We build automation equipment and sell it through dealers to small assembly and packing shops. Their operators still move parts by hand between trays and a work carrier. They need a three-axis cartesian gantry robot that spans the carrier, picks parts of a few kilograms and sets them down accurately, for two shifts a day.

The robot is bolted from below to the customer's own level steel frame with M6 screws, indoors, at 10 to 40 °C, inside a guard. Existing grippers fit four M6 screws on an 84 x 44 mm rectangle and two 6 mm dowels 54 mm apart. The robot runs from our standard 200 V servo cabinet, which is supplied separately. The load must stay up when power fails. Customers have no fitter, so routine greasing must not need covers removed.

We have our own machine, sheet-metal and assembly shops. Regular suppliers cover castings, forgings, extrusions, mouldings, printed parts, gears, springs, coatings, electronics and standard machine elements.

| Target | Value |
|---|---|
| Travel, two level axes and vertical | 600 x 600 x 150 mm |
| Payload, with tool | 5 kg |
| Speed, same order | at least 800, 600, 400 mm/s |
| Acceleration, loaded | 3 m/s² |
| Repeatability | ±0.05 mm |
| Motor power in all | 700 W |
| Free passage for the carrier | 700 wide, 100 mm high |
| Space swept, without tool and mating plugs | 1,500 wide, 1,250 deep, 750 mm high |
| Mass | at most 60 kg |
| Running life | 20,000 h |
| Protection; earthing | IP20; IEC 60204-1 |
| Works cost, without cabinet | at most €5,500 |
| Yearly volume | 120 |

# The design

**What each axis has to move**

I call the long level axis X, the crosswise one Y and the vertical one Z. My mass estimates are 1 kg for the Z slider, 7 kg for the Z module with the Y slider, and 26 kg for the beam, Y module and X sliders. With 5 kg of payload, X moves about 40 kg, Y 13 kg and Z 6 kg. At 3 m/s² that is 120 N on X and 40 N on Y. Z needs 6.1 x (9.8 + 3) = 78 N going up. Friction and the spinning screws come on top.

**One driven side, one free side**

The carrier passes between two base rails. Their middles are 910 mm apart, which leaves 800 mm between the bodies. The 80 mm wide Z module sweeps 680 mm of that.

Driving both rails would hold the beam squarer, but even with two 200 W motors it adds a motor, a screw and its bearings to the works cost. I drive the right rail only, so its carriage must resist the yaw. With Y at the far left the moment is 3 x (26.4 x 0.455 + 13.4 x 0.741) = 66 N m. The guide blocks are 106 mm apart along the rail, two at each end, so each takes about 310 N against a 9.7 kN rating.

The beam is bolted and pinned to the driven foot. At the other end it rests on an acetal pad. A dowel in a slot tows the support carriage and leaves 0.75 mm each way across the span. An aluminium beam on a steel frame needs about 0.3 mm over the 30 K from 10 to 40 °C; the rest covers the customer's mounting errors. Two shoulder screws limit lift to 1 mm.

**A beam that resists twist**

The Z module hangs ahead of the beam and twists it with about 26 N m. The Y module alone can't carry this. Its body is an open trough with an 8 mm floor, J = 110 x 8³/3 = 19,000 mm⁴, and would turn about 2° over 741 mm. A closed box of 60 x 125 mm has J of about 2.4 million mm⁴ and turns 0.3 mrad. In 6063 it weighs about 7 kg. The same section in steel would add almost 14 kg and break the mass limit.

**Screws and motors within 700 W**

Belts are cheaper, but a 400 W motor gives 1.27 N m, which on a 40 mm pulley is only 64 N. X would need a gearbox, and belt stretch works against repeatability. I use rolled ball screws, driven 1:1 at 3,000 rpm.

| Axis | Motor | Screw, diameter x lead | Rated thrust | Speed |
|---|---|---|---|---|
| X | 400 W | 20 x 20 mm | 359 N | 1,000 mm/s |
| Y | 200 W | 16 x 16 mm | 226 N | 800 mm/s |
| Z | 100 W | 16 x 10 mm | 180 N | 500 mm/s |

A 10 mm lead on Y would give 500 mm/s, which is too slow. With a root of about 13.5 mm and 811 mm between bearings, the Y screw whirls near 3,900 rpm. The usual limit, four fifths of that, is 3,100 rpm, just above the motor's 3,000, so I wouldn't go thinner.

An angular contact pair fixes each screw at the motor end; the far bearing floats by 1.5 mm. Bearing seat and motor pilot are bored from opposite sides of one housing, so double-disc couplings take the remaining offset.

**A Z body that stays still**

If the 516 mm long Z module moved and its slider stood still, it would have to clear the 100 mm high carrier at its lowest. Its top would then rise to 100 + 516 + 150 = 766 mm, above the 750 mm limit, and the motor would ride with it. I fix the body and move a light slider. The price is that the body's lower end stays 125 mm above the frame, so tools must reach down past it. To pick at 100 mm they need 114 mm below the middle of the tool face; whether the existing grippers have that is still to be asked, and shorter ones need an extension. The 0.32 N m brake holds 60 N x 10 mm/2π = 0.095 N m with ease.

**Stopping in 20 mm**

Soft limits keep each axis in its stroke. With its spinning screw and rotor X carries 26 J, so at its peak thrust of 1,074 N it needs 24 mm to stop, yet only 8 mm lie between limit sensor and buffer. Longer bodies would cost length everywhere, so urethane buffers take the full energy. On X, 26 J into three buffers of 400 N/mm squeezes them 6.6 mm of the 9 mm available. Z is tightest, at 3.5 of 4 mm, so the stiffness of its buffers must be measured.

**Extruded lengths, milled faces**

The X, Y and support bodies share one 110 mm wide section. At 120 robots that is 360 lengths of 830 mm, about 300 m a year, which pays for a die where milling troughs from solid would not. Only rail seats, ends and holes are machined. Carriages, long covers, motor covers and beam are extruded too.

Housings, end blocks, feet and tables are milled from 6061, because 120 to 240 of each don't repay casting patterns and they need bored or flat faces anyway. Bearing caps are turned from C45. Boxes, trays and flags are laser-cut DC01. The slider cover is the one moulding: six per robot makes 720 a year from one tool.

**Leads that bend, conduits that don't**

Both ends of every conduit sit on the same moving body, so no conduit flexes. All flexing happens in two energy chains of 65 mm radius, ten times the thickest lead. The Y chain runs behind the beam, the X chain beside the driven rail. Leads part at plugs in a junction box on the beam and under the Z cap. No two plugs in one place fit each other's sockets.

**Assembly and greasing**

The driven modules are all built in one order: rails and sensors, carriage, screw, housing with bearings, far block, coupling, motor and covers. On X and Y the housing and far block settle to the nut's height before their screws are tightened. The feet go on the base modules, the Y module is built on the beam, and the beam is set down, squared and bolted through its top. Z and the wiring follow.

Guide blocks are greased through 5.5 mm ports in the body walls. Each nut is reached through a plugged port in the end cap, with the axis at its far end.

**Check against the brief**

| Target | Verdict |
|---|---|
| Travel | Met: 600 x 600 x 150 mm between soft limits |
| Payload, acceleration | Met on thrust: about 156, 75 and 106 N with the spinning parts, before friction, against 359, 226 and 180 N; guides with a long tool to be tested |
| Speed | Met: 1,000, 800, 500 mm/s |
| Repeatability | To be tested, with Y at the far left |
| Motor power | Met: 700 W |
| Carrier passage | Met: 794 mm between screw heads, 121 mm under the beam's tray |
| Swept space | Met: about 1,310 x 1,100 x 641 mm |
| Mass | Met on estimate: 48 kg from similar modules, nearer 54 kg piece by piece; to be weighed |
| Life | Met for the screws: X has the least, (11.1/0.359)³ million turns, about 160,000 h at rated thrust. Bearings, guides, chains and leads to be tested |
| IP20 | Met: the long slots are 7.5 mm wide, against a 12.5 mm probe |
| 10 to 40 °C | Met for the beam's growth: 0.3 of 0.75 mm. Motor heat under the closed covers at 40 °C to be tested |
| Earthing | Studs and toothed washers provided; to be tested |
| Tool and frame fit | Met for the hole patterns: the tool's as given, twelve M6 threads under each base. Reach of the existing grippers to be asked |
| Load held, greasing | Met: Z brake; no cover comes off |
| Cost | Not costed; each piece must be priced against the €5,500 before release. One driven side, the shared section and sawn extrusions serve it |

Two weak spots stay open. The free end of the beam lags a little under acceleration; if that spoils repeatability, both rails must be driven. A small screw can fall through the cover slots, which need brush strips that aren't in the model yet. The Y motor has only 3 mm behind its encoder, so a longer motor is no substitute.

design.py (build123d, millimetres) builds the pieces and their assembly, and ends with product, the parts list, where each made piece names the folder of its shop programs. Its other words: bodies: what moves as one, the first standing still; joins: how the copies of a body hold; joints: a tree, each at 0 in the pose drawn; flexible: thin and springy; stops: copies that meet at the end of a range; couples: gears, screws, belts and cables; cables: drawn only; order: each copy with the way it comes from, and how far; show: about six seconds of the product at work; stands: false if it is held, hung or bolted down; mounted: what a wall, door or bench holds; carries: the load of its use; yearly: how many are made in a year; spec: the ratings, loads, sizes and flows of such a product; drives: what moves each axis; tools: tool points with their payload; unit: two parts of one bought reducer or screw. Part 1 of 3:

FILE: design.py
"""Three-axis Cartesian gantry robot: 600 x 600 x 150 mm, 5 kg.

A driven module (X, right) and a support module (left) carry a box beam. The Y module lies on edge
on the beam's front, and the Z module stands on the Y table. The pieces of a module are drawn in its
own frame: x along the stroke from the face of the motor housing, y across, z up from its underside.
"""

import itertools
import math

from build123d import *


# ---------------------------------------------------------------- sizes

PITCH = {3: 0.5, 4: 0.7, 5: 0.8, 6: 1, 8: 1.25, 20: 1.5, 25: 1.5}  # ISO coarse; 20 and 25 are conduit threads
CLEAR = {3: 3.4, 4: 4.5, 5: 5.5, 6: 6.6, 8: 9, 20: 20.3, 25: 25.3}  # ISO 273 medium; close for the conduit threads
COUNTERBORE = {3: 6, 4: 7.5, 5: 9, 6: 11}  # for ISO 4762 heads
SINK = {3: 6.72, 4: 8.96}  # ISO 10642 heads
LEAD_IN = 0.5
PLAY = 0.02  # a side, on tongues and pilots
PRESS = 0.02  # a hole that holds a dowel is reamed so much under size
SLIP, SLOT = 0.03, 1.5  # a hole that slips over a dowel is so much over size, a slot so much longer
SQUARING = 0.2  # play at the second dowel of the beam and of the Z body, to set them square
SAWN = 0.3  # room at each sawn end of a long cover
THIN, THICK = 1.21, 3.04  # sheet of the boxes and trays; of flags, beam plates and the chain bracket
FREE_SIDE = 0.5  # beside a rail or guide block, on the side that is not its datum
FLOAT = 0.25  # each way, to line up a ball nut and its screw's bearings before their screws are tightened
HOME_TRIP = 4  # the home sensor sees the flag's edge so far before the stroke's end
GREASE_PORT, GREASE_PLUG = 5.5, 6  # for a 4.8 mm needle nozzle; thread of the port in an end cap
SKIN = 2  # wall of the long covers and the motor covers
COVER_END = 7  # from a long cover's end to its screws
SPIGOT, SPIGOT_PLAY, SPIGOT_CORNER = 10, 0.25, 13  # what a motor cover slides over
SHELL_R, CAP_POCKET_R = 5, 7  # corners of the motor cover, and inside its cap
RETAINER = 4  # thickness of the bearing cap
RECESS = RETAINER + 0.4  # the outer rings stand proud of its floor, so that the cap bears on them alone
PLUG_SEAT = 0.4  # milled into the walls at each end of a body
LIP = 3  # shoulder behind the bearing pair
LOCK_NUT = 8
GROWTH, BEARING_STOP = 1.5, 2  # end play of the floating bearing, and the shoulder behind it
SPOT_FACE = (15, 4.5)  # an ISO 7380 M8 head lies flush, an ISO 4762 head 0.8 under the guide blocks
ENCODER_ROOM = (3, 2)  # behind and beside the Y encoder, in its cap
LANTERN_FOOT = 17  # underside of the coupling housing
PILOT_DEPTH = 3.5  # seat of the motor's pilot
OUTLET_HIGH = 8.5  # of the block where a motor's leads leave it
WIRE_HOLE = 6.5  # passes a sensor's plug
FLAG, FLAG_PITCH = (50, 12), 30
SENSOR, SENSOR_EYE, SENSOR_HOLE, SENSOR_TAB = (23, 8, 7.4), 4, 10, 3.5  # the eye lies behind the nose, the hole behind the eye
BOARD, BOARD_HOLE, BOARD_LIFT, BOARD_PLUGS = (28, 32, 1.6), 10, 3, (-9, 0, 9)
HEADER = (8, 4.2)  # length and height of a board connector with its plug
WIPER, WIPER_SCREW = 17, (4, 15, 95)  # slider cover: its length, and the seat of its screws
WIPER_SPAN, WIPER_GAP, DRAFT = (74, 103), 1.8, 1  # its lower and upper edge; room over the long cover; degrees
WINDOW = (55, 64, 5)  # opening in the carriage for the nut bracket
EAR_SEAT = (62, 91, 7)  # milled into the deck round that opening
BRACKET, EAR, EAR_SCREW = (36, 56, 46), (88, 9), (10, 38.5)  # nut bracket
T_SLOT = dict(z=22, mouth=4.4, lip=1.8, wide=7.4, deep=5.3)
SLOT_NUT = (7, 3.2)  # M4 square nut in that slot


class Rail15:
    """Size 15 profile rail and its short block"""
    width, height, waist, pitch, m, head, sink = 15, 15, 11, 60, 4, 7.5, 5.3
    top, gap, block, steel, holes, deep = 28, 4.3, (41.2, 34), 26, ((0,), (-13, 13)), 7
    nipple = (16.8, 16.5, 23)  # M3 grease inlet in the side of a ball return


class Low15:
    """Size 15 miniature rail and its block"""
    width, height, waist, pitch, m, head, sink = 15, 10, 12.6, 40, 3, 6, 4.5
    top, gap, block, steel, holes, deep = 16, 4, (42.1, 32), 26.7, ((-10, 10), (-12.5, 12.5)), 4
    nipple = (17, 15.5, 11)


# The controller's soft limits keep each axis within its stroke, and it homes at 20 mm/s. Past the stroke come the limit sensor (trip), the
# buffers (overrun) and their room to give; the carriage's metal is the last stop, with the guide blocks still clear.
# Unbraked from full speed, X (26 J on three buffers of 400 N/mm) gives 6.6 of 9 mm, Y (8 J on two) 4.5 of 9, Z (1.9 J, 2 x 170 N/mm) 3.5 of 4.


class Wide:
    """The 110 mm section of X, Y and the support."""
    half, wall, wall_top, grooves = 55, 3, 72, (40,)
    crown, flat, cover_half, eave, skirt, cover_screw = 84, 26, 44.5, 76, 65, 21
    stroke, home, end_cap, side_screw = 600, 95, 10, 12
    table, wing, tongue, wing_top, table_top, wing_screws = 130, (46, 51), 86, 97, 105, (-50, 0, 50)
    housing, shell, shoulder, cap = 40, (86, 90), (72, 43), 22
    floor, bed, ledge, rib, rib_top = 8, 8, 11, 47.5, 28
    seat = (-36.5 - FREE_SIDE, 36.5)  # the master rail lies against the shoulder at +y; the second is run in to it
    axis, m, port = 47, 5, (49, 6)  # height of the screw; the end screws
    plug, plug_foot, plug_side = 20, 30, (42, 53)  # the blocks in the body's ends
    guide, rails, blocks, rail_length = Rail15, (-29, 29), (-53, 53), 788
    carriage, deck, keel, trough, ear_seat = 150, 48, 20, 11.5, 47.5
    keel_half, push_z = 11.5, 29  # set screws in the keel press the master blocks against their shoulder
    trip, overrun, buffer, buffer_at = 3, 11, (20, 30), ((-30, 30), 61)
    strikers, striker_top = ((-37, -21), (21, 37)), 70  # ribs on the deck that meet the buffers
    cap_screw = (35, 42)  # the end cap's upper screws
    grease_x, grease_sides, grease_z = 600, (-1, 1), 74  # wall ports for the blocks; height of the end port for the nut
    flag, sensor_y, wire_ys, clips = 49, 0, (0, 5.6, -5.6), (245, 395, 545)
    far_wire = ((19, -5.6),)  # back from the far sensor, and across
    wire_holes = ((0, 12.5), (8, 12.5), (-8, 12.5))
    lantern, pilot, motor_circle, motor_m, motor_flange, motor_size = 30, 50, 70, 5, 6, 60  # 60 mm servo flange
    shaft, disc_bore, chamber, window, encoder = (14, 30), 15, 36, 16, (40, 20)
    board, board_turn = (-77, 0), 0
    outlet_block, outlet_ys = ((-8, -20), (-20, -3.5)), dict(power=-16, encoder=-8)  # under the motor, from its face; its leads
    shell_screw = 71  # height of the motor cover's screws: on Y they lie ahead of the foot
    mount_m, mount_pin, mount_pitch, mount_y, mount_count, dowel_span = 8, 8, 150, 14, 6, 600  # M8 and 8 H7 in the floor: Y is built on its beam
    base_m, base_y = 6, 42.5  # a closed module is bolted down from below: twelve M6, entered 9 to 11 deep


class Slim:
    """The 80 mm section of Z."""
    half, wall, wall_top, grooves = 40, 3, 62, (14, 32)
    crown, flat, cover_half, eave, skirt, cover_screw = 72, 17, 30, 66, 58, 11
    stroke, home, end_cap, side_screw = 150, 65, 8, 8
    table, wing, tongue, wing_top, table_top, wing_screws = 110, (32, 36), 74, 84, 90, (-27, 27)
    housing, shell, shoulder, cap = 42, (80, 80), (78, 37), 25
    floor, bed, ledge, seat, rib, rib_top = 7, 10, 10, (-7.5 - FREE_SIDE, 7.5), 36, 14.5
    axis, m, port = 41, 4, (34, 5.5)
    plug, plug_foot, plug_side = 16, 33, (33, 47)
    guide, rails, blocks, rail_length = Low15, (0,), (-32.5, 11), 278
    carriage, deck, keel, hump, hump_end, block_screw = 110, 32, 22, (24, 60), -10, 27.5
    wing_step, notch = (31.4, 73), 25  # under the tool plate's tongue; beside the nut's flange
    trip, overrun, buffer, buffer_at, buffer_room = 2, 6, (8, 12), ((-29.5, 29.5), 28), 36  # the wings reach over the buffers
    cap_screw = (29.5, 28)
    grease_x, grease_sides, grease_z = 135, (-1,), 65
    flag, sensor_y, wire_ys, clips = 8, 23.5, (22, 29, 31.7), (158,)
    far_wire = ((15, 21.5), (35, 21.5))  # clear of the mounting screw
    wire_holes = ((22, 14.5), (25.75, 21), (29.5, 14.5))
    lantern, pilot, motor_circle, motor_m, motor_flange, motor_size = 21, 30, 46, 4, 5, 40  # 40 mm servo flange
    shaft, disc_bore, chamber, window, encoder = (8, 25), 10.6, 28, 12, (36, 18)
    board, board_turn = (-68.5, -5), 90
    outlet_block, outlet_ys = ((-53, -43), (-12, 12)), dict(power=7.5, brake=0, encoder=-7.5)
    shell_screw, mount_m, mount_pin = axis, 5, 6


class Ends20:
    """Ends and bearings of a 20 mm ball screw"""
    d, journal, thread, drive, tail, groove = 20, (15, 40), 12, (12, 20), 13, 14.3
    fixed, floating, ring, lip_bore = (15, 35, 11), (15, 32, 9), 22, 29
    spacer, lock_af, retainer, retainer_circle = 7, 22, 58, 45


class Ends16:
    """Ends and bearings of a 16 mm ball screw"""
    d, journal, thread, drive, tail, groove = 16, (12, 36), 14, (10, 15), 11, 9.6
    fixed, floating, ring, lip_bore = (12, 32, 10), (10, 26, 8), 18, 26
    spacer, lock_af, retainer, retainer_circle = 5, 17, 54, 42


class Module:
    """Places along a module that follow from its sizes."""
    rail_groove, lift = 0, 0

    def __init__(self):
        self.far = 2 * self.home + self.stroke  # face of the far block
        self.start, self.end, self.middle = -self.plug, self.far + self.plug, self.far / 2
        self.inner = self.half - self.wall
        self.plug_half, self.plug_seat_floor = self.inner + PLUG_SEAT - PLAY, self.plug_side[0] - 5
        self.rail_z = self.floor - self.rail_groove
        self.block_top = self.rail_z + self.guide.top
        self.datum = self.rails[-1] + self.guide.block[1] / 2  # the one shoulder under the carriage
        self.striker = self.home - self.overrun - self.buffer[1]  # from the carriage's middle to the faces that meet the buffers


class Driven(Module):
    brake, cap_edge = 0, 1.5
    shaft_gap = 2  # from the motor's shaft to the screw's tip, which enters the coupling by its grip
    window_land = 1  # between the coupling's window and the housing's shoulder

    def __init__(self):
        super().__init__()
        self.pair_end = -RETAINER - 2 * self.fixed[2]
        self.tip = -RETAINER - self.journal[1] - self.drive[1]
        self.flange = self.tip - self.shaft_gap - self.shaft[1]  # the motor's face
        self.stator_end = self.flange - self.stator
        self.case_end = self.stator_end - self.brake
        self.encoder_end = self.case_end - self.encoder[1]
        self.thread_end = self.far + 3
        self.floating_seat = self.thread_end + self.floating[2] + GROWTH - self.far
        self.cap_face = self.back + self.cap
        self.window_floor = self.axis + 6
        self.spacer_bore = self.journal[0] + 0.1
        self.relief = 2 * self.lift  # under the housing: it clears the module's mounting face at its lowest setting


class XAxis(Wide, Ends20, Driven):
    name, watts, torque, lead = "X", 400, (1.27, 3.8), 20
    stator, back, cap_floor, lift = 66, -218, 3, FLOAT  # housing and end block stand clear of the floor
    coupling, coupling_length, coupling_hub, coupling_grip, coupling_torque = 34, 37.8, 12.4, 18, 5  # double disc, size SFC-030DA2
    nut, nut_flange, nut_circle, nut_m, nut_angle, nut_seat = (39, 47), (62, 46, 10), 50, 5, 30, -11
    sockets = ((-20, 68), (20, 68))  # power, signal
    earth = (20, 22)  # stud in the cap


class YAxis(Wide, Ends16, Driven):
    name, watts, torque, lead = "Y", 200, (0.64, 1.9), 16
    back, outlet = -162, (-25.5, 22)
    motor_length = 76.6  # flange to encoder end of the HG-KN23 and HG-KR23 frame
    stator, cap_floor, lift, earth = motor_length - Wide.encoder[1], 4, FLOAT, (26, 74)
    journal, thread, drive, shaft_gap = (12, 34), 12, (10, 11), 1.4  # short screw end; the coupling stops on the journal's shoulder
    coupling, coupling_length, coupling_hub, coupling_grip, coupling_torque = 29, 32.8, 10.75, drive[1], 4  # double disc, size SFC-025DA2
    window_land, board, outlet_block = 0, (-74, 0), ((-14, -26), Wide.outlet_block[1])
    nut, nut_flange, nut_circle, nut_m, nut_angle, nut_seat = (32, 38), (53, 38, 10), 42, 4, 30, XAxis.nut_seat


class ZAxis(Slim, Ends16, Driven):
    name, watts, torque, lead = "Z", 100, (0.32, 0.95), 10
    back, outlet = -212, (-198.5, 36)
    stator, brake, cap_floor, earth = 53, 38, 3, (16, 67)
    coupling, coupling_length, coupling_hub, coupling_grip, coupling_torque = 26, 30, 12, 14, 2  # short double disc
    plugs = ((-152, 28, 56), (-152, 28.5, 24))  # power and brake, signals: they hang beside the brake
    nut, nut_flange, nut_circle, nut_m, nut_angle, nut_seat = (28, 57), (48, 40, 10), 38, 5, 45, 40  # DIN 69051 nut, its flange toward the far end


class Support(Wide, Module):
    name = "Support"
    rails, mount_y, lightening, deck = (0,), 26, (32, 32), 47
    rail_groove, rail_seat = 1, Slim.seat  # the rail's datum is milled in one set-up with the dowel holes
    buffer_at, strikers, grease_sides = ((0,), 61), ((-8.5, 8.5),), (1,)


X, Y, Z, SUPPORT = XAxis(), YAxis(), ZAxis(), Support()

# Bore, outside and width of each bearing's outer and inner ring
BEARINGS = {number: ((ring + 0.1, size[1], size[2]), (size[0], ring, size[2]))
            for number, size, ring in ((7202, X.fixed, 23), (7201, Y.fixed, 19), (6002, X.floating, 20.4), (6000, Y.floating, 15.1))}

PAYLOAD = 5  # kg
SPAN = 910  # between the base rails
FOOT_T, FOOT_FRONT, FOOT_INNER = 20, 688, 75
DRIVE_OVERHANG, SUPPORT_OVERHANG = 145, 90
FOOT_SCREWS = ((-35, 20), (-28, 28))  # M6 in the X tables, along and across
BEAM, BEAM_LEFT, BEAM_FRONT = (1115, 60, 125), -87, 750
BEAM_WALLS, BEAM_PAD, BEAM_PORT = (4, 5, 6), (12, 44), 7  # front, rear, top and bottom; behind the Y module; end screws
BEAM_BOLTS, BEAM_PINS, ACCESS = {-1: (32, -55), 1: (85, -55)}, {-1: (0,), 1: (65, -35)}, 16  # outward from a rail's middle
PAD, DRIVER = (50, 3), (8, 24, 9)  # the support side floats on this pad; the dowel that drives it, and how far that stands out
KEEPER, KEEPER_HOLE = (8, 10, 6, 11), 10  # ISO 7379 screws keep the beam from lifting off: shoulder, thread
SPARE_SCREWS = (32, 66)  # in the beam's end plates, for a user's cable holder
Y_START, Y_HEIGHT = 74, 59  # the Y housing's face; the Y screw above the beam's underside
Z_START = 429  # height of the Z housing's face
Z_SCREWS = (28, (-15, 40))  # M5 in the Y table: to each side; below and above its middle
TOOL_SCREWS, TOOL_PINS, TOOL_SEAT = (42, 22), 27, (11, 4)  # tool face: four M6, two 6 H7 with seats for centring sleeves
CONDUIT, TRUNK = 15, 20  # self-closing woven conduit, 0.5 thick, wrapped round bundles of 14 and 19; drawn smooth
BUNDLE = 19  # the trunk's bare leads, and the clip that grips them at the X chain's moving end
LEADS = dict(power=6.5, encoder=6, brake=4.5, sensors=4.5)  # chain-rated: screened 4 x 0.75 mm2 ETFE, screened 3 pairs, 2 x 0.5, 5 x AWG 26
WIRE, EARTH_WIRE, BEND = 2.6, 2.4, 3.2  # a sensor's wire, an earth wire; radius of a fixed bend, in diameters
# A gland's nut squeezes a slit rubber insert onto the sheath of each lead: the lead's hole there, and its lane in the energy chain
INSERTS = {20: {"power": (3.4, 0, 3.5), "encoder": (-3.4, 0, -3.5), "brake": (-0.5, 4.7, 9.7), "sensors": (-0.5, -4.7, -9.7)},
           25: {"Y power": (5.2, 3.5, 13), "Y encoder": (-1.1, 6.2, 21), "Y sensors": (-5.8, 2.6, 6), "Z brake": (0, 0, 0),
                "Z power": (5.2, -3.5, -13), "Z encoder": (-1.1, -6.2, -21), "Z sensors": (-5.8, -2.6, -6)}}
GLAND_THREAD, GLAND, CONDUIT_GRIP = 8, 16, 14  # lengths of a gland's thread and body, and of its socket for a conduit
ELBOW_R, ELBOW_NUT = 21, 4
CLIPS = {3: (10, 1.2, 4.4, 9.5, 14.5), CONDUIT: (12, 1.4, 5.3, 15.5, 21.5),
         BUNDLE: (12, 1.4, 5.3, 17.5, 23.5), TRUNK: (12, 1.4, 5.3, 18, 24)}  # width, band, hole, to the screw, to the end
LEFT_CLIP, LEFT_CLIP_TURN, RIGHT_CLIP, RIGHT_CLIP_TURN = (-68, 32), 35, (1016, 20), -15  # on the beam's top
BACK_CLIP = (300, 86)  # on the beam's back
CHAIN_HIGH, CHAIN_ROOM, CHAIN_WALL, CHAIN_R = 26, 17, 5.5, 65  # energy chains; they bend the thickest lead at ten diameters
CHAIN_RUNS, CHAIN_END = (6, 310), (25, 10)  # upper and lower run at home; length of an end link, and its walls
X.chain, X.chain_at = 50, (-71, 95)  # inner width; middle of the bend at home, beside the driven module
Y.chain, Y.chain_at = 25, (370, 128)  # the same, behind the beam
TRAY, TRAY_WALL, TRAY_ROOM = (-40, 345), 13, 5  # along a chain from its bend; the outer wall; beside the end link
X_TRAY, X_TRAY_SCREWS = (4, 28), (20, 120, 220)  # its underside and the top of its inner wall; in the T-slot
Y_TRAY_EDGE, Y_TRAY_SCREWS = 32, ((345, 520, 695), 40)  # under the beam
TOW_FRONT, TOW_RISER, TOW_SCREWS = -80, 5, ((-25, 25), (-70, -15))  # chain bracket under the drive foot, from the beam's back
TOW_GLAND, TOW_ARM = (93, -62), 18  # where the trunk ends on it
TOW_CLIP, TOW_EDGE = (58, 15), 66  # where the laced leads are clipped before they fan out into the chain; the bracket's edge there
LACING_LOW = -37  # their lowest point
ARM_WIDTH, ARM_LEG, ARM_STRAIGHT, ARM_RIM = 60, 135, 24, 17  # cable bracket
ARM_T, ARM_BEND, ARM_SPACER = 7.94, 12, (5.3, 10, 12)  # its plate, the inside radius of its bend, and the sleeves over the chain
ARM_SCREWS, ARM_CLIP, ARM_CLIP_TURN, ARM_GLAND_GAP = ((52, 100), (-16, 16)), (-8, 116), 30, 26
STANDOFF, STANDOFF_STUD = 40, 6
JUNCTION, JUNCTION_AT, JUNCTION_POSTS = (200, 76), (600, 68), ((-72, 18), (72, 2))  # box on the beam's back
JUNCTION_ENTRIES, JUNCTION_EARTH = ((-1, -18, 20), (1, 21, 20), (1, -18, 25)), (-50, 26)  # Y, Z, trunk: end, across, thread
JUNCTION_PLUGS, PLUG_LEVELS = ((-42, -23), (42, 23)), (11, 31)  # Y and Z; heights of signal and power plugs
BASE_BOX, BASE_BOX_AT, BASE_POSTS = (230, 46), (370, 26), ((-102, -4), (66, -4))  # box beside the driven rail
BASE_ENTRIES, BASE_EARTH, BASE_SOCKETS = ((1, 4, 25),), (-102, 12), (-66, -34, -2, 30)
JUNCTION_LID_EARTH, BASE_LID_EARTH = (-50, 14), (-102, 14)
EARTH_TAG, MOTOR_EARTH = (17, 2.3), 22  # from its stud to the end of a ring terminal, and the height of its barrel; behind a motor's face
ENTRY_Z = 21  # height of the entries in both boxes
# No two plugs in one place, and no two sockets, have the same number of poles, so none fits another's place
PLUGS = {"Motor plug": (2, 2), "Brake and motor plug": (3, 2), "Y signal plug": (4, 3), "Z signal plug": (5, 3)}
PLUG_PITCH, PLUG_LENGTH = 4.14, 31  # a mated pair
SOCKETS = {"Power socket": 4, "Y power socket": 5, "Brake and power socket": 6, "Signal socket": 12, "Y signal socket": 14, "Z signal socket": 15}
SOCKET_HOLE, SOCKET_TAIL = 20.2, 13.5  # for an M20 x 1 round panel socket

FOOT_Z = X.table_top
BEAM_Z = FOOT_Z + FOOT_T
REAR = X.end + X.end_cap
SLIDER_Y = REAR - X.home
Z_MOUNT = Z_START - BEAM_Z - Y_HEIGHT  # where the Y table's middle lies along the Z module
CHAIN_HALF = CHAIN_R + CHAIN_HIGH / 2
ARM_TOP = BEAM_Z + 2 * CHAIN_HALF + ARM_SPACER[2] + ARM_T
ARM_LINK = (Y.chain_at[0] + CHAIN_RUNS[0] + CHAIN_END[0] / 2 - Y_START - Y.home, Y.table_top + Y.chain_at[1])  # the chain's moving end
ARM_GLAND = (ARM_LINK[0] + CHAIN_END[0] / 2 + ARM_GLAND_GAP, ARM_LINK[1])
TOW_LINK = REAR - X.chain_at[0] - CHAIN_RUNS[0] - CHAIN_END[0] / 2 - BEAM_FRONT - BEAM[1]
TOW_RISE = X_TRAY[0] + THIN + 2 * CHAIN_R - FOOT_Z

UP, DOWN, FAR, NEAR, SIDE, OTHER = (0, 0, 1), (0, 0, -1), (1, 0, 0), (-1, 0, 0), (0, 1, 0), (0, -1, 0)
LEFT_RUN, LEFT_TAB = (Vector(way).rotate(Axis.Z, LEFT_CLIP_TURN) for way in (FAR, OTHER))  # through the left clip, and toward its screw
RIGHT_RUN, RIGHT_TAB = (Vector(way).rotate(Axis.Z, RIGHT_CLIP_TURN) for way in (FAR, SIDE))
ARM_RUN, ARM_TAB = (Vector(way).rotate(Axis.Y, -ARM_CLIP_TURN) for way in (DOWN, FAR))
LOW, HIGH = (Align.CENTER, Align.CENTER, Align.MIN), (Align.CENTER, Align.CENTER, Align.MAX)

X.frame = Plane((SPAN, REAR, 0), OTHER, UP)
SUPPORT.frame = Plane((0, REAR, 0), OTHER, UP)
Y.frame = Plane((Y_START, BEAM_FRONT, BEAM_Z + Y_HEIGHT), FAR, OTHER)
Z.frame = Plane((Y_START + Y.home, BEAM_FRONT - Y.table_top, Z_START), DOWN, OTHER)
BEAM_FRAME = Plane((0, BEAM_FRONT, BEAM_Z), FAR, UP)
ARM_FRAME = Plane((Y_START + Y.home, BEAM_FRONT - Y.table_top, ARM_TOP), FAR, UP)
JUNCTION_FRAME = Plane((JUNCTION_AT[0], BEAM_FRONT + BEAM[1], BEAM_Z + JUNCTION_AT[1]), FAR, SIDE)
BASE_FRAME = Plane((SPAN + X.half, *BASE_BOX_AT), SIDE, FAR)
TOW_FRAME = Plane((SPAN + X.chain_at[1], BEAM_FRONT + BEAM[1], FOOT_Z), FAR, UP)
X.chain_frame = Plane(X.frame.location * Pos(*X.chain_at, X_TRAY[0] + THIN + CHAIN_HALF))
Y.chain_frame = Plane(BEAM_FRAME.location * Pos(*Y.chain_at, CHAIN_HALF))

# ---------------------------------------------------------------- patterns and features


def grid(xs, ys, zs):
    """Every point of the given x, y and z, each one number or several."""
    xs, ys, zs = (v if isinstance(v, (tuple, list)) else (v,) for v in (xs, ys, zs))
    return [(x, y, z) for x in xs for y in ys for z in zs]


def both(half, middle=0):
    return (middle - half, middle + half)


def row(middle, pitch, count):
    return [middle + pitch * (k - (count - 1) / 2) for k in range(count)]


def mirrored(right):
    """A whole outline from its right half, given from the bottom up."""
    return [*right, *((-y, z) for y, z in reversed(right))]


def facing(points, way):
    return [Plane(p, z_dir=way).location for p in points]


def on_circle(a, x, circle, angle):
    """Four screws about a module's ball screw."""
    r, turn = circle / 2, math.radians(angle)
    return grid(x, both(r * math.cos(turn)), both(r * math.sin(turn), a.axis))


def motor_screws(a, x):
    return on_circle(a, x, a.motor_circle, 45)


def nut_screws(a, x):
    return on_circle(a, x, a.nut_circle, a.nut_angle)


def retainer_screws(a, x):
    return on_circle(a, x, a.retainer_circle, 30)


def bearing_cap_screws(a):
    return [(y, z - a.axis, RETAINER) for _, y, z in retainer_screws(a, 0)]


def rail_count(a):
    return int((a.rail_length - 12) // a.guide.pitch) + 1


def rail_screws(a, z):
    return grid(row(a.middle, a.guide.pitch, rail_count(a)), a.rails, z)


def block_screws(a, z):
    along, across = a.guide.holes
    return grid([x + u for x in a.blocks for u in along], [y + v for y in a.rails for v in across], z)


def push_screws(a, y):
    return grid(a.blocks, y, a.push_z)


def mount_screws(a, z):
    if a is Z:
        return grid([Z_MOUNT - up for up in Z_SCREWS[1]], both(Z_SCREWS[0]), z)
    return grid(row(a.middle, a.mount_pitch, a.mount_count), both(a.mount_y), z)


def base_threads(a):
    return grid(row(a.middle, a.mount_pitch, a.mount_count), both(a.base_y), 0)


def mount_pins(a, z):
    return grid(Z_MOUNT, both(Z_SCREWS[0]), z) if a is Z else grid(both(a.dowel_span / 2, a.middle), a.mount_y, z)


def ports(a, x):
    return grid(x, both(a.port[0]), a.port[1])


def buffers(a, x):
    return grid(x, *a.buffer_at)


def cap_screws(a, x):
    return grid(x, both(a.cap_screw[0]), a.cap_screw[1])


def end_block_threads(a):
    """Buffers from inside, the end cap's screws from outside; on Z they share their holes."""
    return sorted({*buffers(a, 0), *cap_screws(a, 0)})


def wall_port(a, side):
    """Each guide block is greased here, when the axis is jogged until its nipple shows."""
    return [(a.grease_x, side * a.half, a.floor + a.guide.nipple[2])]


def end_port(a, x):
    """The ball nut is greased through end cap and end block, with the axis at its far end."""
    return [(x, 0, a.grease_z)]


def cover_screws(a, z):
    return grid((a.start + COVER_END, a.end - COVER_END), both(a.cover_screw), z)


def side_screws(a, side):
    return grid((a.start + a.side_screw, a.end - a.side_screw), side * a.half, a.axis)


def wing_screws(a, y):
    return grid(a.wing_screws, y, (a.tongue + a.wing_top) / 2)


def flag_screws(a, z):
    return grid(both(FLAG_PITCH / 2, a.flag), a.sensor_y, z)


def ear_screws(z):
    return grid(both(EAR_SCREW[0], X.nut_seat + BRACKET[0] / 2), both(EAR_SCREW[1]), z)


def sensor_eyes(a):
    """Near limit, home and far limit."""
    first, last = both(FLAG[0] / 2, a.home + a.flag)
    return [first - a.trip, last + HOME_TRIP, last + a.stroke + a.trip]


def sensor_screws(a, z):
    return grid([x - SENSOR_HOLE for x in sensor_eyes(a)], a.sensor_y, z)


def wire_clip_side(a):
    return 1 if a.wire_ys[2] < 0 else -1


def wire_clip_screws(a, z):
    return grid(a.clips, a.wire_ys[2] + wire_clip_side(a) * CLIPS[3][3], z)


def board_place(a):
    """The sensor board hangs face down under the coupling housing."""
    return Pos(*a.board, LANTERN_FOOT - BOARD_LIFT) * Rot(0, 0, a.board_turn) * Rot(180, 0, 0)


def board_screws(a, lift):
    return [tuple((board_place(a) * Pos(0, y, lift)).position) for y in both(BOARD_HOLE)]


def arm_screws_in_z():
    return grid(*ARM_SCREWS, Z.bed)


def over_rail(outward, places, z):
    """Places along the beam's middle, outward from the driven rail (1) or the support (-1)."""
    return grid([SPAN * (outward > 0) + outward * x for x in places[outward]], BEAM[1] / 2, z)


def link_screws(a, middle=0):
    """Across an end link of an energy chain."""
    return both((a.chain + CHAIN_END[1]) / 2, middle)


def tray_link_screws(a, z):
    return grid(a.chain_at[0] + CHAIN_RUNS[1] + CHAIN_END[0] / 2, link_screws(a, a.chain_at[1]), z)


def motor_earth(a):
    return (a.flange - MOTOR_EARTH, 0, a.axis + a.motor_size / 2)


def drilled(points, way, d, depth):
    """Holes in the face that looks toward way."""
    with Locations(*facing(points, way)):
        Cylinder(d / 2, depth, align=HIGH, mode=Mode.SUBTRACT)


def tapped(points, way, m, depth):
    """Blind threads, drilled three pitches deeper."""
    drilled(points, way, m, depth)
    drilled(points, way, round(m - PITCH[m], 1), depth + 3 * PITCH[m])


def countersunk(points, way, d, mouth):
    with Locations(*facing(points, way)):
        Cone(d / 2, mouth / 2, (mouth - d) / 2, align=HIGH, mode=Mode.SUBTRACT)


def seat(points, way, d, depth):
    """H7 bores with a lead-in."""
    drilled(points, way, d, depth)
    countersunk(points, way, d, d + 2 * LEAD_IN)


def counterbored(points, way, m, through):
    drilled(points, way, CLEAR[m], through)
    drilled(points, way, COUNTERBORE[m], m + 0.5)


def dowel_slot(at, way, d):
    """Along x."""
    with BuildSketch(Plane(at, FAR, way)) as slot:
        SlotOverall(d + SLOT, d + SLIP)
    return slot.sketch


def slab(xs, ys, zs, mode=Mode.ADD):
    with Locations((min(xs), min(ys), min(zs))):
        Box(abs(xs[1] - xs[0]), abs(ys[1] - ys[0]), abs(zs[1] - zs[0]), align=Align.MIN, mode=mode)


def outline(points, x=0, radius=0):
    """A section across a module, at x."""
    with BuildSketch(Plane.YZ.offset(x)) as section:
        Polygon(*points, align=None)
        if radius:
            fillet(section.vertices(), radius)
    return section.sketch


def rounded(a, x, size, radius):
    """A rectangle about a module's ball screw, at x."""
    with BuildSketch(Plane.YZ.offset(x)) as section:
        with Locations((0, a.axis)):
            RectangleRounded(*size, radius)
    return section.sketch


def rim(part, axis, end):
    """The outer edges of a part's first (0) or last (-1) face along an axis."""
    return part.faces().filter_by(axis).sort_by(axis)[end].outer_wire().edges()


# ---------------------------------------------------------------- sections


def body_section(a, stock=0):
    """The extruded trough; stock lies on the rail seat and on the bed."""
    ledge = a.ledge + stock * (a.ledge == a.bed)
    grooves = [p for z in a.grooves for p in ((a.half, z - 1.5), (a.half - 0.8, z), (a.half, z + 1.5))]
    second, master = ([(a.half, a.wall_top), (a.inner, a.wall_top), (a.inner, a.rib_top), (a.rib, a.rib_top - 1), (a.rib, ledge),
                       (abs(y) - stock, ledge), (abs(y) - stock, a.floor + stock)] for y in a.seat)
    t = T_SLOT
    jaw = [(a.half, t["mouth"]), (a.half - t["lip"], t["mouth"]), (a.half - t["lip"], t["wide"]), (a.half - t["deep"], t["wide"])]
    slot = [] if a is Z else [*((y, t["z"] - h / 2) for y, h in jaw), *((y, t["z"] + h / 2) for y, h in reversed(jaw))]
    left = [(-y, z) for y, z in reversed([(a.half, 0), *grooves, *second])]
    with BuildSketch(Plane.YZ.offset(a.start)) as section:
        Polygon((a.half, 0), *slot, *grooves, *master, *left, align=None)
        heights = section.vertices().group_by(Axis.Y)
        fillet(heights[0] + heights[-1], 1)
    return section.sketch


def cover_section(a):
    slope = math.atan2(a.crown - a.eave, a.cover_half - a.flat)
    mitre = SKIN * math.tan(slope / 2)
    under = a.eave + SKIN * math.tan(slope) - SKIN / math.cos(slope)
    return outline(mirrored([(a.flat - mitre, a.crown - SKIN), (a.cover_half - SKIN, under), (a.cover_half - SKIN, a.skirt),
                             (a.cover_half, a.skirt), (a.cover_half, a.eave), (a.flat, a.crown)]), a.start + SAWN, 0.6)


def plug_section(a, x):
    """What fills a body's end: it fits between the walls and carries the cover."""
    return outline(mirrored([(a.plug_foot, a.bed + a.lift), *((a.plug_half, z) for z in a.plug_side), (a.flat - 1, a.crown - SKIN)]), x)


def plug_seat(a, x):
    """Where a body's walls are milled to width, at the end that lies at x."""
    with BuildSketch(Plane.XY.offset(a.plug_seat_floor)) as plan:
        with Locations((x, 0)):
            RectangleRounded(2 * (a.plug + 11), 2 * (a.inner + PLUG_SEAT), 10)
    return plan.sketch


def end_points(a, underside=0):
    return mirrored([(a.half, underside), (a.half, a.wall_top), (a.flat, a.crown)])


def end_cap_section(a):
    return outline(end_points(a), 0, 1.5)


def shoulder_points(a):
    return mirrored([(a.half, a.relief), (a.half, a.shoulder[0]), (a.shoulder[1], a.axis + a.shell[1] / 2)])


def spigot_size(a):
    return [v - 2 * (SKIN + SPIGOT_PLAY) for v in a.shell]


def spigot_section(a):
    y, z = (v / 2 for v in spigot_size(a))
    c = SPIGOT_CORNER
    return outline(mirrored([(y - c, a.axis - z), (y, a.axis - z + c), (y, a.axis + z - c), (y - c, a.axis + z)]), -a.housing)


def lantern_section(a):
    return outline(mirrored([(a.lantern, LANTERN_FOOT), (a.lantern, a.axis + a.lantern)]), a.flange, 2)


def window_sketch(a):
    """The opening over both clamp screws of the coupling."""
    near, far = a.flange + 7, -a.housing - a.window_land
    with BuildSketch(Plane.XY.offset(a.window_floor)) as window:
        with Locations(((near + far) / 2, 0)):
            RectangleRounded(far - near, 2 * a.window, 7)
    return window.sketch


def shell_section(a):
    with BuildSketch(Plane.YZ.offset(a.cap_face)) as section:
        with Locations((0, a.axis)):
            RectangleRounded(*a.shell, SHELL_R)
            RectangleRounded(*(v - 2 * SKIN for v in a.shell), SHELL_R - SKIN, mode=Mode.SUBTRACT)
    return section.sketch


def cap_pocket(a):
    return rounded(a, a.back + a.cap_floor, (a.shell[0] - 14, a.shell[1] - 12), CAP_POCKET_R)


def encoder_recess(a):
    """In the floor of a motor cap: its place, diameter and depth"""
    floor, (behind, beside) = a.back + a.cap_floor, ENCODER_ROOM
    return [(floor, 0, a.axis)], a.encoder[0] + 2 * beside, floor - a.encoder_end + behind


def block_seats(a):
    """Across a carriage's underside. Only the shoulder at +y touches its blocks."""
    return [(-a.half, -a.keel_half), (a.keel_half, a.datum)] if len(a.rails) == 2 else [(-a.datum - FREE_SIDE, a.datum)]


def carriage_section(a, stock=0):
    """The winged extrusion; stock lies on the block seats, and on the wings where the table fits."""
    under, lip, top, inner = a.block_top - stock, a.block_top - 2, a.wing_top + stock, a.wing[0] - stock
    wing, halves = [(a.wing[1], top), (inner, top)], []
    if a is Z:
        wing += [(inner, a.wing_step[1]), a.wing_step, (a.wing_step[0], a.deck), (a.hump[0], a.deck), a.hump]
    else:
        near, far = a.strikers[-1]
        wing += [(inner, a.tongue - 1), (a.wing[0], a.tongue - 3)] * bool(stock) + [(a.wing[0], a.deck), (far, a.deck), (far, a.striker_top)]
        wing += [(near, a.striker_top), (near, a.deck)] * (near > 0)
    for flank in (a.datum, a.datum + FREE_SIDE):
        if a is Z:
            below = [(flank - stock, under), (flank - stock, a.keel), (a.wing[1] - 2, a.keel), (a.wing[1], a.keel + 2)]
        elif a is SUPPORT:
            below = [(flank - stock, under), (flank - stock, lip), (a.datum + 6, lip), (a.datum + 12, lip + 6), (a.wing[1], lip + 6)]
        else:
            below = [(a.keel_half + stock, a.keel), (a.keel_half + stock, under)]
            below += [(flank - stock, under), (flank - stock, lip), (a.wing[1], lip)] if flank == a.datum else [(a.wing[1], under)]
        halves.append(below + wing)
    with BuildSketch(Plane.YZ.offset(-a.carriage / 2)) as section:
        Polygon(*halves[0], *((-y, z) for y, z in reversed(halves[1])), align=None)
        if a is X:
            with Locations((0, a.axis)):
                Circle(a.trough, mode=Mode.SUBTRACT)
                Rectangle(2 * a.trough, a.trough, align=(Align.CENTER, Align.MIN), mode=Mode.SUBTRACT)
    return section.sketch


def beam_section(stock=0):
    """Box section with a pad behind the Y module and a boss in each corner; stock lies on the front and the underside."""
    _, deep, high = BEAM
    front, rear, lid = BEAM_WALLS
    boss, (pad, pad_high) = 2 * BEAM_PORT - 1, BEAM_PAD
    room = [(front, boss), (boss, boss), (boss, lid), (deep - boss, lid), (deep - boss, boss), (deep - rear, boss)]
    room += [(y, high - z) for y, z in reversed(room)]
    room += [(front, Y_HEIGHT + pad_high / 2 + 8), (pad, Y_HEIGHT + pad_high / 2), (pad, Y_HEIGHT - pad_high / 2), (front, Y_HEIGHT - pad_high / 2 - 8)]
    with BuildSketch(Plane.YZ.offset(BEAM_LEFT)) as section:
        Polygon((-stock, -stock), (deep, -stock), (deep, high), (-stock, high), align=None)
        Polygon(*room, align=None, mode=Mode.SUBTRACT)
        fillet(section.face().inner_wires()[0].vertices(), 2)
    return section.sketch


def folded_section(plane, line, t, radius):
    """Sheet bent at right angles: `line` runs along one of its faces, and the metal lies to the left."""
    line = [Vector(p) for p in line]
    lefts = [(b - a).normalized().rotate(Axis.Z, 90) * t for a, b in zip(line, line[1:])]
    other = [p + before + after for p, before, after in zip(line, [Vector(), *lefts], [*lefts, Vector()])]
    with BuildSketch(plane) as section:
        Polygon(*line, *reversed(other), align=None)
        for p, q, before, after in zip(line[1:], other[1:], lefts, lefts[1:]):
            inside, outside = (q, p) if before.cross(after).Z > 0 else (p, q)
            fillet(section.vertices().sort_by_distance(inside)[0], radius)
            fillet(section.vertices().sort_by_distance(outside)[0], radius + t)
    return section.sketch


def channel_section(plane, span, leg):
    """Thin sheet bent to a U: its back's outside lies along the plane's x from 0 to span, and the legs rise along its y."""
    return folded_section(plane, [(0, leg), (0, 0), (span, 0), (span, leg)], THIN, THIN)


# ---------------------------------------------------------------- made pieces of the modules


def make_body(a):
    with BuildPart() as body:
        extrude(body_section(a), a.end - a.start, FAR)
        for x in (a.start, a.end):
            extrude(plug_seat(a, x), a.wall_top, UP, mode=Mode.SUBTRACT)
        if a.rail_groove:
            slab((a.start, a.end), a.rail_seat, (a.rail_z, a.floor), Mode.SUBTRACT)
        drilled(rail_screws(a, a.rail_z), UP, a.guide.m, a.rail_z)
        if a is Z:
            counterbored(mount_screws(a, a.bed), UP, a.mount_m, a.bed)
            drilled(arm_screws_in_z(), UP, 5, a.bed)
        else:
            drilled(mount_screws(a, a.bed), UP, CLEAR[a.mount_m], a.bed)
            drilled(mount_screws(a, a.bed), UP, *SPOT_FACE)
            drilled(base_threads(a), DOWN, a.base_m, a.ledge)
        first, second = mount_pins(a, a.bed)
        drilled([first], UP, a.mount_pin + SLIP, a.bed)
        if a is Z:
            drilled([second], UP, a.mount_pin + SQUARING, a.bed)
        else:
            extrude(dowel_slot(second, UP, a.mount_pin), -a.bed, mode=Mode.SUBTRACT)
        if a is not SUPPORT:
            drilled(sensor_screws(a, a.bed), UP, 3, a.bed)
            drilled(wire_clip_screws(a, a.bed), UP, 4, a.bed)
        for side in (-1, 1):
            drilled(side_screws(a, side), (0, side, 0), CLEAR[a.m], a.wall)
        for side in a.grease_sides:
            drilled(wall_port(a, side), (0, side, 0), GREASE_PORT, a.wall)
        tapped(ports(a, a.start), NEAR, a.m, 13)
        tapped(ports(a, a.end), FAR, a.m, 13)
    return body.part


def make_cover(a):
    with BuildPart() as cover:
        extrude(cover_section(a), a.end - a.start - 2 * SAWN, FAR)
        drilled(cover_screws(a, a.crown), UP, CLEAR[a.m], SKIN)
    return cover.part


def plug_threads(a, outer, inward):
    """Threads for the cover and the side walls in a block whose outer face lies at x = outer."""
    tapped(grid(outer + inward * COVER_END, both(a.cover_screw), a.crown - SKIN), UP, a.m, 2 * a.m + 1.5)
    for side in (-1, 1):
        tapped([(outer + inward * a.side_screw, side * a.plug_half, a.axis)], (0, side, 0), a.m, 2 * a.m + 0.5)


def make_end_block(a):
    """Closes a body's end; on a driven module the floating bearing slides in its bore."""
    with BuildPart() as block:
        extrude(plug_section(a, 0), a.plug, FAR)
        chamfer(rim(block, Axis.X, 0), LEAD_IN)
        if a is SUPPORT:
            seat([(0, 0, a.lightening[1])], NEAR, a.lightening[0], a.plug)
        else:
            seat([(0, 0, a.axis)], NEAR, a.floating[1], a.floating_seat)
            drilled([(0, 0, a.axis)], NEAR, a.floating[1] - 2 * BEARING_STOP, a.plug)
            drilled(end_port(a, 0), NEAR, GREASE_PORT, a.plug)
        drilled(end_block_threads(a), NEAR, a.m, a.plug)
        plug_threads(a, a.plug, -1)
    return block.part


def make_end_cap(a):
    with BuildPart() as cap:
        extrude(end_cap_section(a), a.end_cap, FAR)
        chamfer(rim(cap, Axis.X, -1), LEAD_IN)
        counterbored(ports(a, a.end_cap) + cap_screws(a, a.end_cap), FAR, a.m, a.end_cap)
        drilled(end_port(a, a.end_cap), FAR, GREASE_PLUG, a.end_cap)
    return cap.part


def make_housing(a):
    """Holds the back-to-back bearing pair and the motor in line, with the coupling in a chamber between them."""
    with BuildPart() as housing:
        extrude(spigot_section(a), SPIGOT, NEAR)
        chamfer(rim(housing, Axis.X, 0), LEAD_IN)
        loft([outline(shoulder_points(a), -a.housing), outline(end_points(a, a.relief), a.start)], ruled=True)
        extrude(plug_section(a, a.start), a.plug, FAR)
        chamfer(rim(housing, Axis.X, -1), LEAD_IN)
        extrude(lantern_section(a), -a.flange - a.housing - SPIGOT, FAR)
        seat([(0, 0, a.axis)], FAR, a.retainer, RECESS)
        seat([(-RECESS, 0, a.axis)], FAR, a.fixed[1], -a.pair_end - RECESS)
        drilled([(a.pair_end, 0, a.axis)], FAR, a.lip_bore, LIP)
        drilled([(a.flange, 0, a.axis)], NEAR, a.chamber, a.pair_end - LIP - a.flange)
        seat([(a.flange, 0, a.axis)], NEAR, a.pilot, PILOT_DEPTH)
        extrude(window_sketch(a), a.shell[1] / 2, UP, mode=Mode.SUBTRACT)
        tapped(retainer_screws(a, -RECESS), FAR, 4, 9.5)
        tapped(motor_screws(a, a.flange), NEAR, a.motor_m, 2 * a.motor_m + 1.5)
        tapped(buffers(a, 0), FAR, a.m, 8)
        counterbored(ports(a, -a.housing), NEAR, a.m, a.housing - a.plug)
        drilled([(0, *p) for p in a.wire_holes], FAR, WIRE_HOLE, a.housing + SPIGOT)
        plug_threads(a, a.start, 1)
        for side in (-1, 1):
            tapped([(-a.housing - SPIGOT / 2, side * spigot_size(a)[0] / 2, a.shell_screw)], (0, side, 0), 3, 7)
        tapped(board_screws(a, -BOARD_LIFT), DOWN, 3, 6.5)
    return housing.part


def make_bearing_cap(a):
    """Clamps the outer rings of the bearing pair"""
    screws = bearing_cap_screws(a)
    with BuildPart() as cap:
        Cylinder(a.retainer / 2 - 0.05, RETAINER, align=LOW)
        chamfer(cap.edges().filter_by(GeomType.CIRCLE), LEAD_IN)
        Hole(a.lip_bore / 2)
        drilled(screws, UP, CLEAR[4], RETAINER)
        countersunk(screws, UP, CLEAR[4], SINK[4])
    return cap.part


def make_spacer(a):
    """Between the inner rings and the lock nut"""
    with BuildPart() as spacer:
        Cylinder(a.ring / 2, a.spacer, align=LOW)
        seat([(0, 0, a.spacer)], UP, a.spacer_bore, a.spacer)
    return spacer.part


def make_motor_cover(a):
    with BuildPart() as cover:
        extrude(shell_section(a), -a.housing - a.cap_face, FAR)
        for side in (-1, 1):
            drilled(shell_screws(a, side), (0, side, 0), CLEAR[3], SKIN)
    return cover.part


def shell_screws(a, side):
    return grid((-a.housing - SPIGOT / 2, a.cap_face + SPIGOT / 2), side * a.shell[0] / 2, a.shell_screw)


def make_motor_cap(a):
    with BuildPart() as cap:
        extrude(rounded(a, a.back, a.shell, SHELL_R), a.cap, FAR)
        chamfer(rim(cap, Axis.X, 0), a.cap_edge)
        extrude(rounded(a, a.cap_face, spigot_size(a), SHELL_R - SKIN), SPIGOT, FAR)
        chamfer(rim(cap, Axis.X, -1), LEAD_IN)
        extrude(cap_pocket(a), a.cap + SPIGOT, FAR, mode=Mode.SUBTRACT)
        for side in (-1, 1):
            drilled(shell_screws(a, side)[1:], (0, side, 0), 3, 10)
        drilled([(a.back, *a.earth)], NEAR, 4, a.cap_floor)
        if a is X:
            drilled([(a.back, *p) for p in a.sockets], NEAR, SOCKET_HOLE, a.cap_floor)
        elif a is Y:
            drilled([(a.back, *a.outlet)], NEAR, 20, a.cap_floor)  # M20 x 1.5 conduit thread
            at, d, depth = encoder_recess(a)
            drilled(at, FAR, d, depth)
        else:
            drilled([(a.outlet[0], -a.shell[0] / 2, a.outlet[1])], OTHER, 20, 10)  # M20 x 1.5 conduit thread
    return cap.part


def carriage_window():
    """Where the ball nut and its bracket pass through the deck."""
    with BuildSketch() as window:
        RectangleRounded(*WINDOW)
    return window.sketch


def ear_seat(a):
    with BuildSketch(Plane.XY.offset(a.ear_seat)) as plan:
        RectangleRounded(*EAR_SEAT)
    return plan.sketch


def make_carriage(a):
    """Rides on the guide blocks; its wings rise on both sides of the cover."""
    with BuildPart() as carriage:
        extrude(carriage_section(a), a.carriage, FAR)
        if a is Z:
            slab((-a.carriage, a.hump_end), both(a.hump[0]), (a.deck, a.hump[1]), Mode.SUBTRACT)
            slab((a.nut_seat, a.carriage), both(a.notch), (a.keel, a.hump[1]), Mode.SUBTRACT)
            seat([(a.nut_seat, 0, a.axis)], FAR, a.nut[0] + 2 * FLOAT, a.nut_seat - a.hump_end + 1)
            tapped(nut_screws(a, a.nut_seat), FAR, a.nut_m, 11.5)
            drilled(block_screws(a, a.hump[1]), UP, COUNTERBORE[3], a.hump[1] - a.block_screw)
        for end in (-1, 1):
            room = (a.keel, a.buffer_room) if a is Z else (a.deck, a.striker_top)
            slab((end * a.striker, end * a.carriage), both(a.half if a is Z else a.wing[0]), room, Mode.SUBTRACT)
            if a is not Z:
                slab((end * a.table / 2, end * a.carriage), both(a.half), (a.deck, a.wing_top), Mode.SUBTRACT)
        if a is X:
            extrude(ear_seat(a), a.striker_top, UP, mode=Mode.SUBTRACT)
            extrude(carriage_window(), a.deck, UP, mode=Mode.SUBTRACT)
            drilled(ear_screws(a.ear_seat), UP, 5, a.deck)
            drilled(push_screws(a, -a.keel_half), OTHER, 6, 2 * a.keel_half)
        drilled(block_screws(a, a.deck), UP, CLEAR[a.guide.m], a.deck - a.block_top)
        if a is not SUPPORT:
            tapped(flag_screws(a, a.keel), DOWN, 3, 6.5)
        for side in (-1, 1):
            drilled(wing_screws(a, side * a.wing[1]), (0, side, 0), CLEAR[5], a.wing[1] - a.wing[0])
    return carriage.part


def make_nut_bracket(a):
    """Holds the ball nut, and hangs in the carriage's window by its ears, whose screw holes let it find the screw's line"""
    along = (a.nut_seat, a.nut_seat + BRACKET[0])
    with BuildPart() as bracket:
        slab(along, both(BRACKET[1] / 2), both(BRACKET[2] / 2, a.axis))
        slab(along, both(EAR[0] / 2), (a.ear_seat, a.ear_seat + EAR[1]))
        seat([(a.nut_seat, 0, a.axis)], NEAR, a.nut[0], BRACKET[0])
        tapped(nut_screws(a, a.nut_seat), NEAR, a.nut_m, 11.5)
        drilled(ear_screws(a.ear_seat), DOWN, CLEAR[5], EAR[1])
    return bracket.part

def table_screws(a, z):
    if a is X:
        return grid(*FOOT_SCREWS, z)
    return grid(both(Z_SCREWS[0]), Z_SCREWS[1], z) if a is Y else grid(both(TOOL_SCREWS[0]), both(TOOL_SCREWS[1]), z)


def table_pins(a, z):
    return grid({X: FOOT_SCREWS[0], Y: both(Z_SCREWS[0]), Z: both(TOOL_PINS)}[a], 0, z)


def make_table(a):
    """Bridges the cover: its tongue fits between the carriage's wings, its rim lies on them."""
    thick = a.table_top - a.tongue
    with BuildPart() as table:
        slab(both(a.table / 2), both(a.wing[1]), (a.wing_top, a.table_top))
        chamfer(rim(table, Axis.Z, -1), 1)
        slab(both(a.table / 2), both(a.wing[0] - PLAY), (a.tongue, a.wing_top))
        chamfer(rim(table, Axis.Z, 0), LEAD_IN)
        drilled(table_screws(a, a.table_top), UP, 5 if a is Y else 6, thick)
        for side in (-1, 1):
            tapped(wing_screws(a, side * (a.wing[0] - PLAY)), (0, side, 0), 5, 12.5)
        if a is Z:
            drilled(table_pins(a, a.table_top), UP, 6, thick)
            drilled(table_pins(a, a.table_top), UP, *TOOL_SEAT)
        else:
            seat(table_pins(a, a.table_top), UP, 6 - PRESS, thick)
            for end in (-1, 1):
                tapped(grid(end * a.table / 2, both(WIPER_SCREW[1]), WIPER_SCREW[2]), (end, 0, 0), 3, 7.5)
    return table.part


def nose_side(inset):
    """The slider cover's front and slope, seen from the side."""
    with BuildSketch(Plane.XZ) as side:
        Polygon((-10, 0), (WIPER, 0), (WIPER, X.crown + 6), (-10, X.crown + 35), align=None)
        fillet(side.vertices().group_by(Axis.X)[-1], 3)
        if inset:
            offset(amount=-inset)
    return side.sketch


def nose_outside():
    a, (low, high) = X, WIPER_SPAN
    tunnel = [(a.flat, a.crown + WIPER_GAP), (a.cover_half + WIPER_GAP, a.eave + WIPER_GAP), (a.cover_half + WIPER_GAP, low)]
    with BuildPart() as outside:
        extrude(outline(mirrored([*tunnel, (a.wing[1], low), (a.wing[1], high)]), 0, 1), WIPER, FAR, taper=DRAFT)
        extrude(nose_side(0), a.half, both=True, mode=Mode.INTERSECT)
    return outside.part


def nose_hollow():
    """Leaves an even wall, and a boss on a rib for each screw"""
    a, rise = X, WIPER_GAP + SKIN
    side, high = a.wing[1] - SKIN, WIPER_SPAN[1] - SKIN
    with BuildPart() as hollow:
        extrude(outline(mirrored([(a.flat, a.crown + rise), (side, a.eave + rise - 1.5), (side, high)]), 0, 0.8), WIPER, FAR, taper=DRAFT)
        extrude(nose_side(SKIN), a.half, both=True, mode=Mode.INTERSECT)
        with Locations(*facing(grid(0, both(WIPER_SCREW[1]), WIPER_SCREW[2]), FAR)):
            Cone(4.8, 5.1, WIPER, align=LOW, mode=Mode.SUBTRACT)
        for y in both(WIPER_SCREW[1]):
            loft([outline([(y - w, WIPER_SCREW[2]), (y + w, WIPER_SCREW[2]), (y + w, high), (y - w, high)], x) for x, w in ((0, 0.7), (WIPER, 1))], mode=Mode.SUBTRACT)
    return hollow.part


def make_slider_cover():
    """The sloped nose on each end of a wide table, moulded along x."""
    with BuildPart() as nose:
        add(nose_outside())
        add(nose_hollow(), mode=Mode.SUBTRACT)
        screws = grid(WIPER_SCREW[0], both(WIPER_SCREW[1]), WIPER_SCREW[2])
        drilled(screws, FAR, CLEAR[3], WIPER)
        with Locations(*facing(screws, FAR)):
            Cone(COUNTERBORE[3] / 2, COUNTERBORE[3] / 2 + 0.3, WIPER, align=LOW, mode=Mode.SUBTRACT)
    return nose.part


def make_flag():
    """Steel target of the three sensors"""
    screws = grid(both(FLAG_PITCH / 2), 0, THICK)
    with BuildPart() as flag:
        with BuildSketch():
            RectangleRounded(*FLAG, 1)
        extrude(amount=THICK)
        drilled(screws, UP, CLEAR[3], THICK)
        countersunk(screws, UP, CLEAR[3], SINK[3])
    return flag.part


def make_sensor_board():
    """Gathers an axis's three sensors into one lead"""
    with BuildPart() as board:
        Box(*BOARD, align=LOW)
        drilled(grid(0, both(BOARD_HOLE), BOARD[2]), UP, 3.2, BOARD[2])
    return board.part


# ---------------------------------------------------------------- made pieces of the gantry


def foot_top(outward):
    return FOOT_T if outward > 0 else FOOT_T - PAD[1]


def foot_holes(outward):
    """Table screws, table pins, beam bolts and beam pins, from the middle of the table."""
    middle, top = BEAM_FRONT + BEAM[1] / 2 - SLIDER_Y, foot_top(outward)
    on_table = [[(y, -x, top) for x, y, _ in points] for points in (table_screws(X, 0), table_pins(X, 0))]
    return *on_table, *(grid([outward * x for x in xs[outward]], middle, top) for xs in (BEAM_BOLTS, BEAM_PINS))


def tow_screws_in_foot():
    return [(X.chain_at[1] + x, BEAM_FRONT + BEAM[1] - SLIDER_Y + y, 0) for x, y, _ in grid(*TOW_SCREWS, 0)]


def foot_sketch(outward):
    overhang = DRIVE_OVERHANG if outward > 0 else SUPPORT_OVERHANG
    front, back = FOOT_FRONT - SLIDER_Y, BEAM_FRONT + BEAM[1] - SLIDER_Y
    with BuildSketch() as plan:
        with Locations((outward * (overhang - FOOT_INNER) / 2, (front + back) / 2)):
            RectangleRounded(overhang + FOOT_INNER, back - front, 2)
    return plan.sketch


def make_foot(outward):
    """Carries the beam on an X table. The beam is pinned and bolted on the driven side (1), and floats on the other (-1)."""
    screws, table_dowels, bolts, beam_dowels = foot_holes(outward)
    thick = foot_top(outward)
    with BuildPart() as foot:
        extrude(foot_sketch(outward), thick)
        chamfer(rim(foot, Axis.Z, 0) + rim(foot, Axis.Z, -1), LEAD_IN)
        counterbored(screws, UP, 6, thick)
        drilled(bolts, UP, 8 if outward > 0 else KEEPER[2], thick)
        seat([(x, y, 0) for x, y, _ in table_dowels], DOWN, 6 + SLIP, thick)
        seat(beam_dowels, UP, (6 if outward > 0 else DRIVER[0]) - PRESS, thick)
        if outward > 0:
            tapped(tow_screws_in_foot(), DOWN, 5, 11)
    return foot.part


def make_slide_pad():
    """The beam's free end slides on it, 0.75 each way across the span, and turns about the dowel in its middle"""
    with BuildPart() as pad:
        Cylinder(PAD[0] / 2, PAD[1], align=LOW)
        Hole(CLEAR[DRIVER[0]] / 2)
    return pad.part


def on_beam(points):
    """Places in the Y module's floor, on the beam's front."""
    return [(Y_START + x, 0, Y_HEIGHT + y) for x, y, _ in points]


def behind_beam(points):
    """Places in the junction box's floor, on the beam's back."""
    return [(JUNCTION_AT[0] + x, BEAM[1], JUNCTION_AT[1] - y) for x, y in points]


def access_holes():
    return over_rail(-1, BEAM_BOLTS, BEAM[2]) + over_rail(1, BEAM_BOLTS, BEAM[2])


def beam_ports(x):
    return grid(x, (BEAM_PORT, BEAM[1] - BEAM_PORT), (BEAM_PORT, BEAM[2] - BEAM_PORT))


def beam_clip_screws():
    """On the beam's top, and on its back."""
    left = Vector(*LEFT_CLIP, BEAM[2]) + LEFT_TAB * CLIPS[CONDUIT][3]
    right = Vector(*RIGHT_CLIP, BEAM[2]) + RIGHT_TAB * CLIPS[TRUNK][3]
    return [tuple(left), tuple(right)], [(BACK_CLIP[0], BEAM[1], BACK_CLIP[1] + CLIPS[CONDUIT][3])]


def make_beam():
    length = BEAM[0]
    _, rear, lid = BEAM_WALLS
    on_top, behind = beam_clip_screws()
    with BuildPart() as beam:
        extrude(beam_section(), length, FAR)
        drilled(on_beam(mount_screws(Y, 0)), OTHER, 8, BEAM_PAD[0])
        seat(on_beam(mount_pins(Y, 0)), OTHER, 8 - PRESS, BEAM_PAD[0])
        drilled(over_rail(1, BEAM_BOLTS, 0), DOWN, CLEAR[8], lid)
        for pin, play in zip(over_rail(1, BEAM_PINS, 0), (SLIP, SQUARING)):
            seat([pin], DOWN, 6 + play, lid)
        drilled(over_rail(-1, BEAM_BOLTS, 0), DOWN, KEEPER_HOLE, lid)
        extrude(dowel_slot(*over_rail(-1, BEAM_PINS, 0), UP, DRIVER[0]), lid, mode=Mode.SUBTRACT)
        drilled(access_holes(), UP, ACCESS, lid)
        drilled(grid(*Y_TRAY_SCREWS, 0), DOWN, 5, lid)
        drilled(on_top, UP, 5, lid)
        drilled(behind, SIDE, 5, rear)
        drilled(behind_beam(JUNCTION_POSTS), SIDE, 4, rear)
        tapped(beam_ports(BEAM_LEFT), NEAR, 5, 11)
        tapped(beam_ports(BEAM_LEFT + length), FAR, 5, 11)
    return beam.part


def spare_screws():
    return grid(0, [z - BEAM[2] / 2 for z in SPARE_SCREWS], THICK)


def make_beam_plate():
    with BuildPart() as plate:
        with BuildSketch():
            RectangleRounded(*BEAM[1:], 1)
            with GridLocations(BEAM[1] - 2 * BEAM_PORT, BEAM[2] - 2 * BEAM_PORT, 2, 2):
                Circle(CLEAR[5] / 2, mode=Mode.SUBTRACT)
        extrude(amount=THICK)
        drilled(spare_screws(), UP, 5, THICK)
    return plate.part


def arm_holes():
    """In the cable bracket: for the Z body, M5 for the clip, and for the chain's moving end."""
    foot = grid(ARM_SCREWS[1], 0, [Z_START - ARM_TOP - x for x in ARM_SCREWS[0]])
    clip = Vector(ARM_CLIP[0], ARM_T, ARM_CLIP[1]) + ARM_TAB * CLIPS[CONDUIT][3]
    return foot, [tuple(clip)], grid(ARM_LINK[0], link_screws(Y, ARM_LINK[1]), 0)


def arm_outline(front):
    """The cranked strip, seen from above."""
    half, (x, y) = ARM_WIDTH / 2, ARM_GLAND
    back = y + Y.chain / 2 + CHAIN_END[1] + 5
    return [(half, front), (half, ARM_STRAIGHT), (x + ARM_RIM, y - ARM_RIM / 2), (x + ARM_RIM, back), (ARM_LINK[0] - CHAIN_END[0] / 2, back),
            (-half, ARM_STRAIGHT), (-half, front)]


def make_cable_bracket():
    """Reaches over the beam, ends the Z conduit and tows the Y chain; its leg stands up, where a driver reaches its screws"""
    foot, clip, link = arm_holes()
    reach = 2 * ARM_LINK[1]
    with BuildPart() as bracket:
        extrude(folded_section(Plane.YZ.offset(-ARM_WIDTH), [(0, ARM_LEG), (0, -ARM_T), (reach, -ARM_T)], ARM_T, ARM_BEND), reach, FAR)
        with BuildSketch():
            Polygon(*arm_outline(0), align=None)
        extrude(amount=ARM_LEG, both=True, mode=Mode.INTERSECT)
        drilled(foot, OTHER, CLEAR[5], ARM_T)
        drilled(clip, SIDE, 5, ARM_T)
        drilled(link, UP, CLEAR[5], ARM_T)
        drilled([(*ARM_GLAND, 0)], UP, 20, ARM_T)  # M20 x 1.5 conduit thread
    return bracket.part


def tow_outline(back):
    """The chain bracket, seen from above."""
    half, (x, y) = X.chain / 2 + CHAIN_END[1], (v + TOW_ARM for v in TOW_GLAND)
    with BuildSketch() as plan:
        Polygon((-half, TOW_FRONT), (x, TOW_FRONT), (x, y), (TOW_EDGE, y), (TOW_EDGE, back), (-half, back), align=None)
        fillet(plan.vertices(), 3)
    return plan.sketch


def tow_clip_screw():
    return [(TOW_CLIP[0], TOW_CLIP[1] + CLIPS[BUNDLE][3], TOW_RISE)]


def make_chain_bracket():
    """Under the drive foot: it ends the trunk and steps up to tow the X chain"""
    back = TOW_LINK + CHAIN_END[0] / 2
    line = [(back, TOW_RISE), (TOW_RISER, TOW_RISE), (TOW_RISER, 0), (TOW_FRONT, 0)]
    with BuildPart() as bracket:
        extrude(folded_section(Plane.YZ, line, THICK, THICK), TOW_GLAND[0] + TOW_ARM, both=True)
        extrude(tow_outline(back), TOW_RISE, both=True, mode=Mode.INTERSECT)
        drilled(grid(*TOW_SCREWS, 0) + grid(link_screws(X), TOW_LINK, TOW_RISE), UP, CLEAR[5], THICK)
        drilled([(*TOW_GLAND, 0)], UP, CLEAR[25], THICK)
        drilled(tow_clip_screw(), UP, 5, THICK)
    return bracket.part


def tray_line(a):
    """A tray's outside, across its chain: X hangs on the module's T-slot, Y under the beam."""
    wall = a.chain_at[1] + a.chain / 2 + CHAIN_END[1] + TRAY_ROOM
    start = [(X.half, X_TRAY[1]), (X.half, X_TRAY[0])] if a is X else [(Y_TRAY_EDGE, -THIN)]
    return [*start, (wall, start[-1][1]), (wall, start[-1][1] + TRAY_WALL)]


def tray_floor_holes(a):
    under = tray_line(a)[-2][1]
    return tray_link_screws(a, under) + grid(*Y_TRAY_SCREWS, under) * (a is Y)
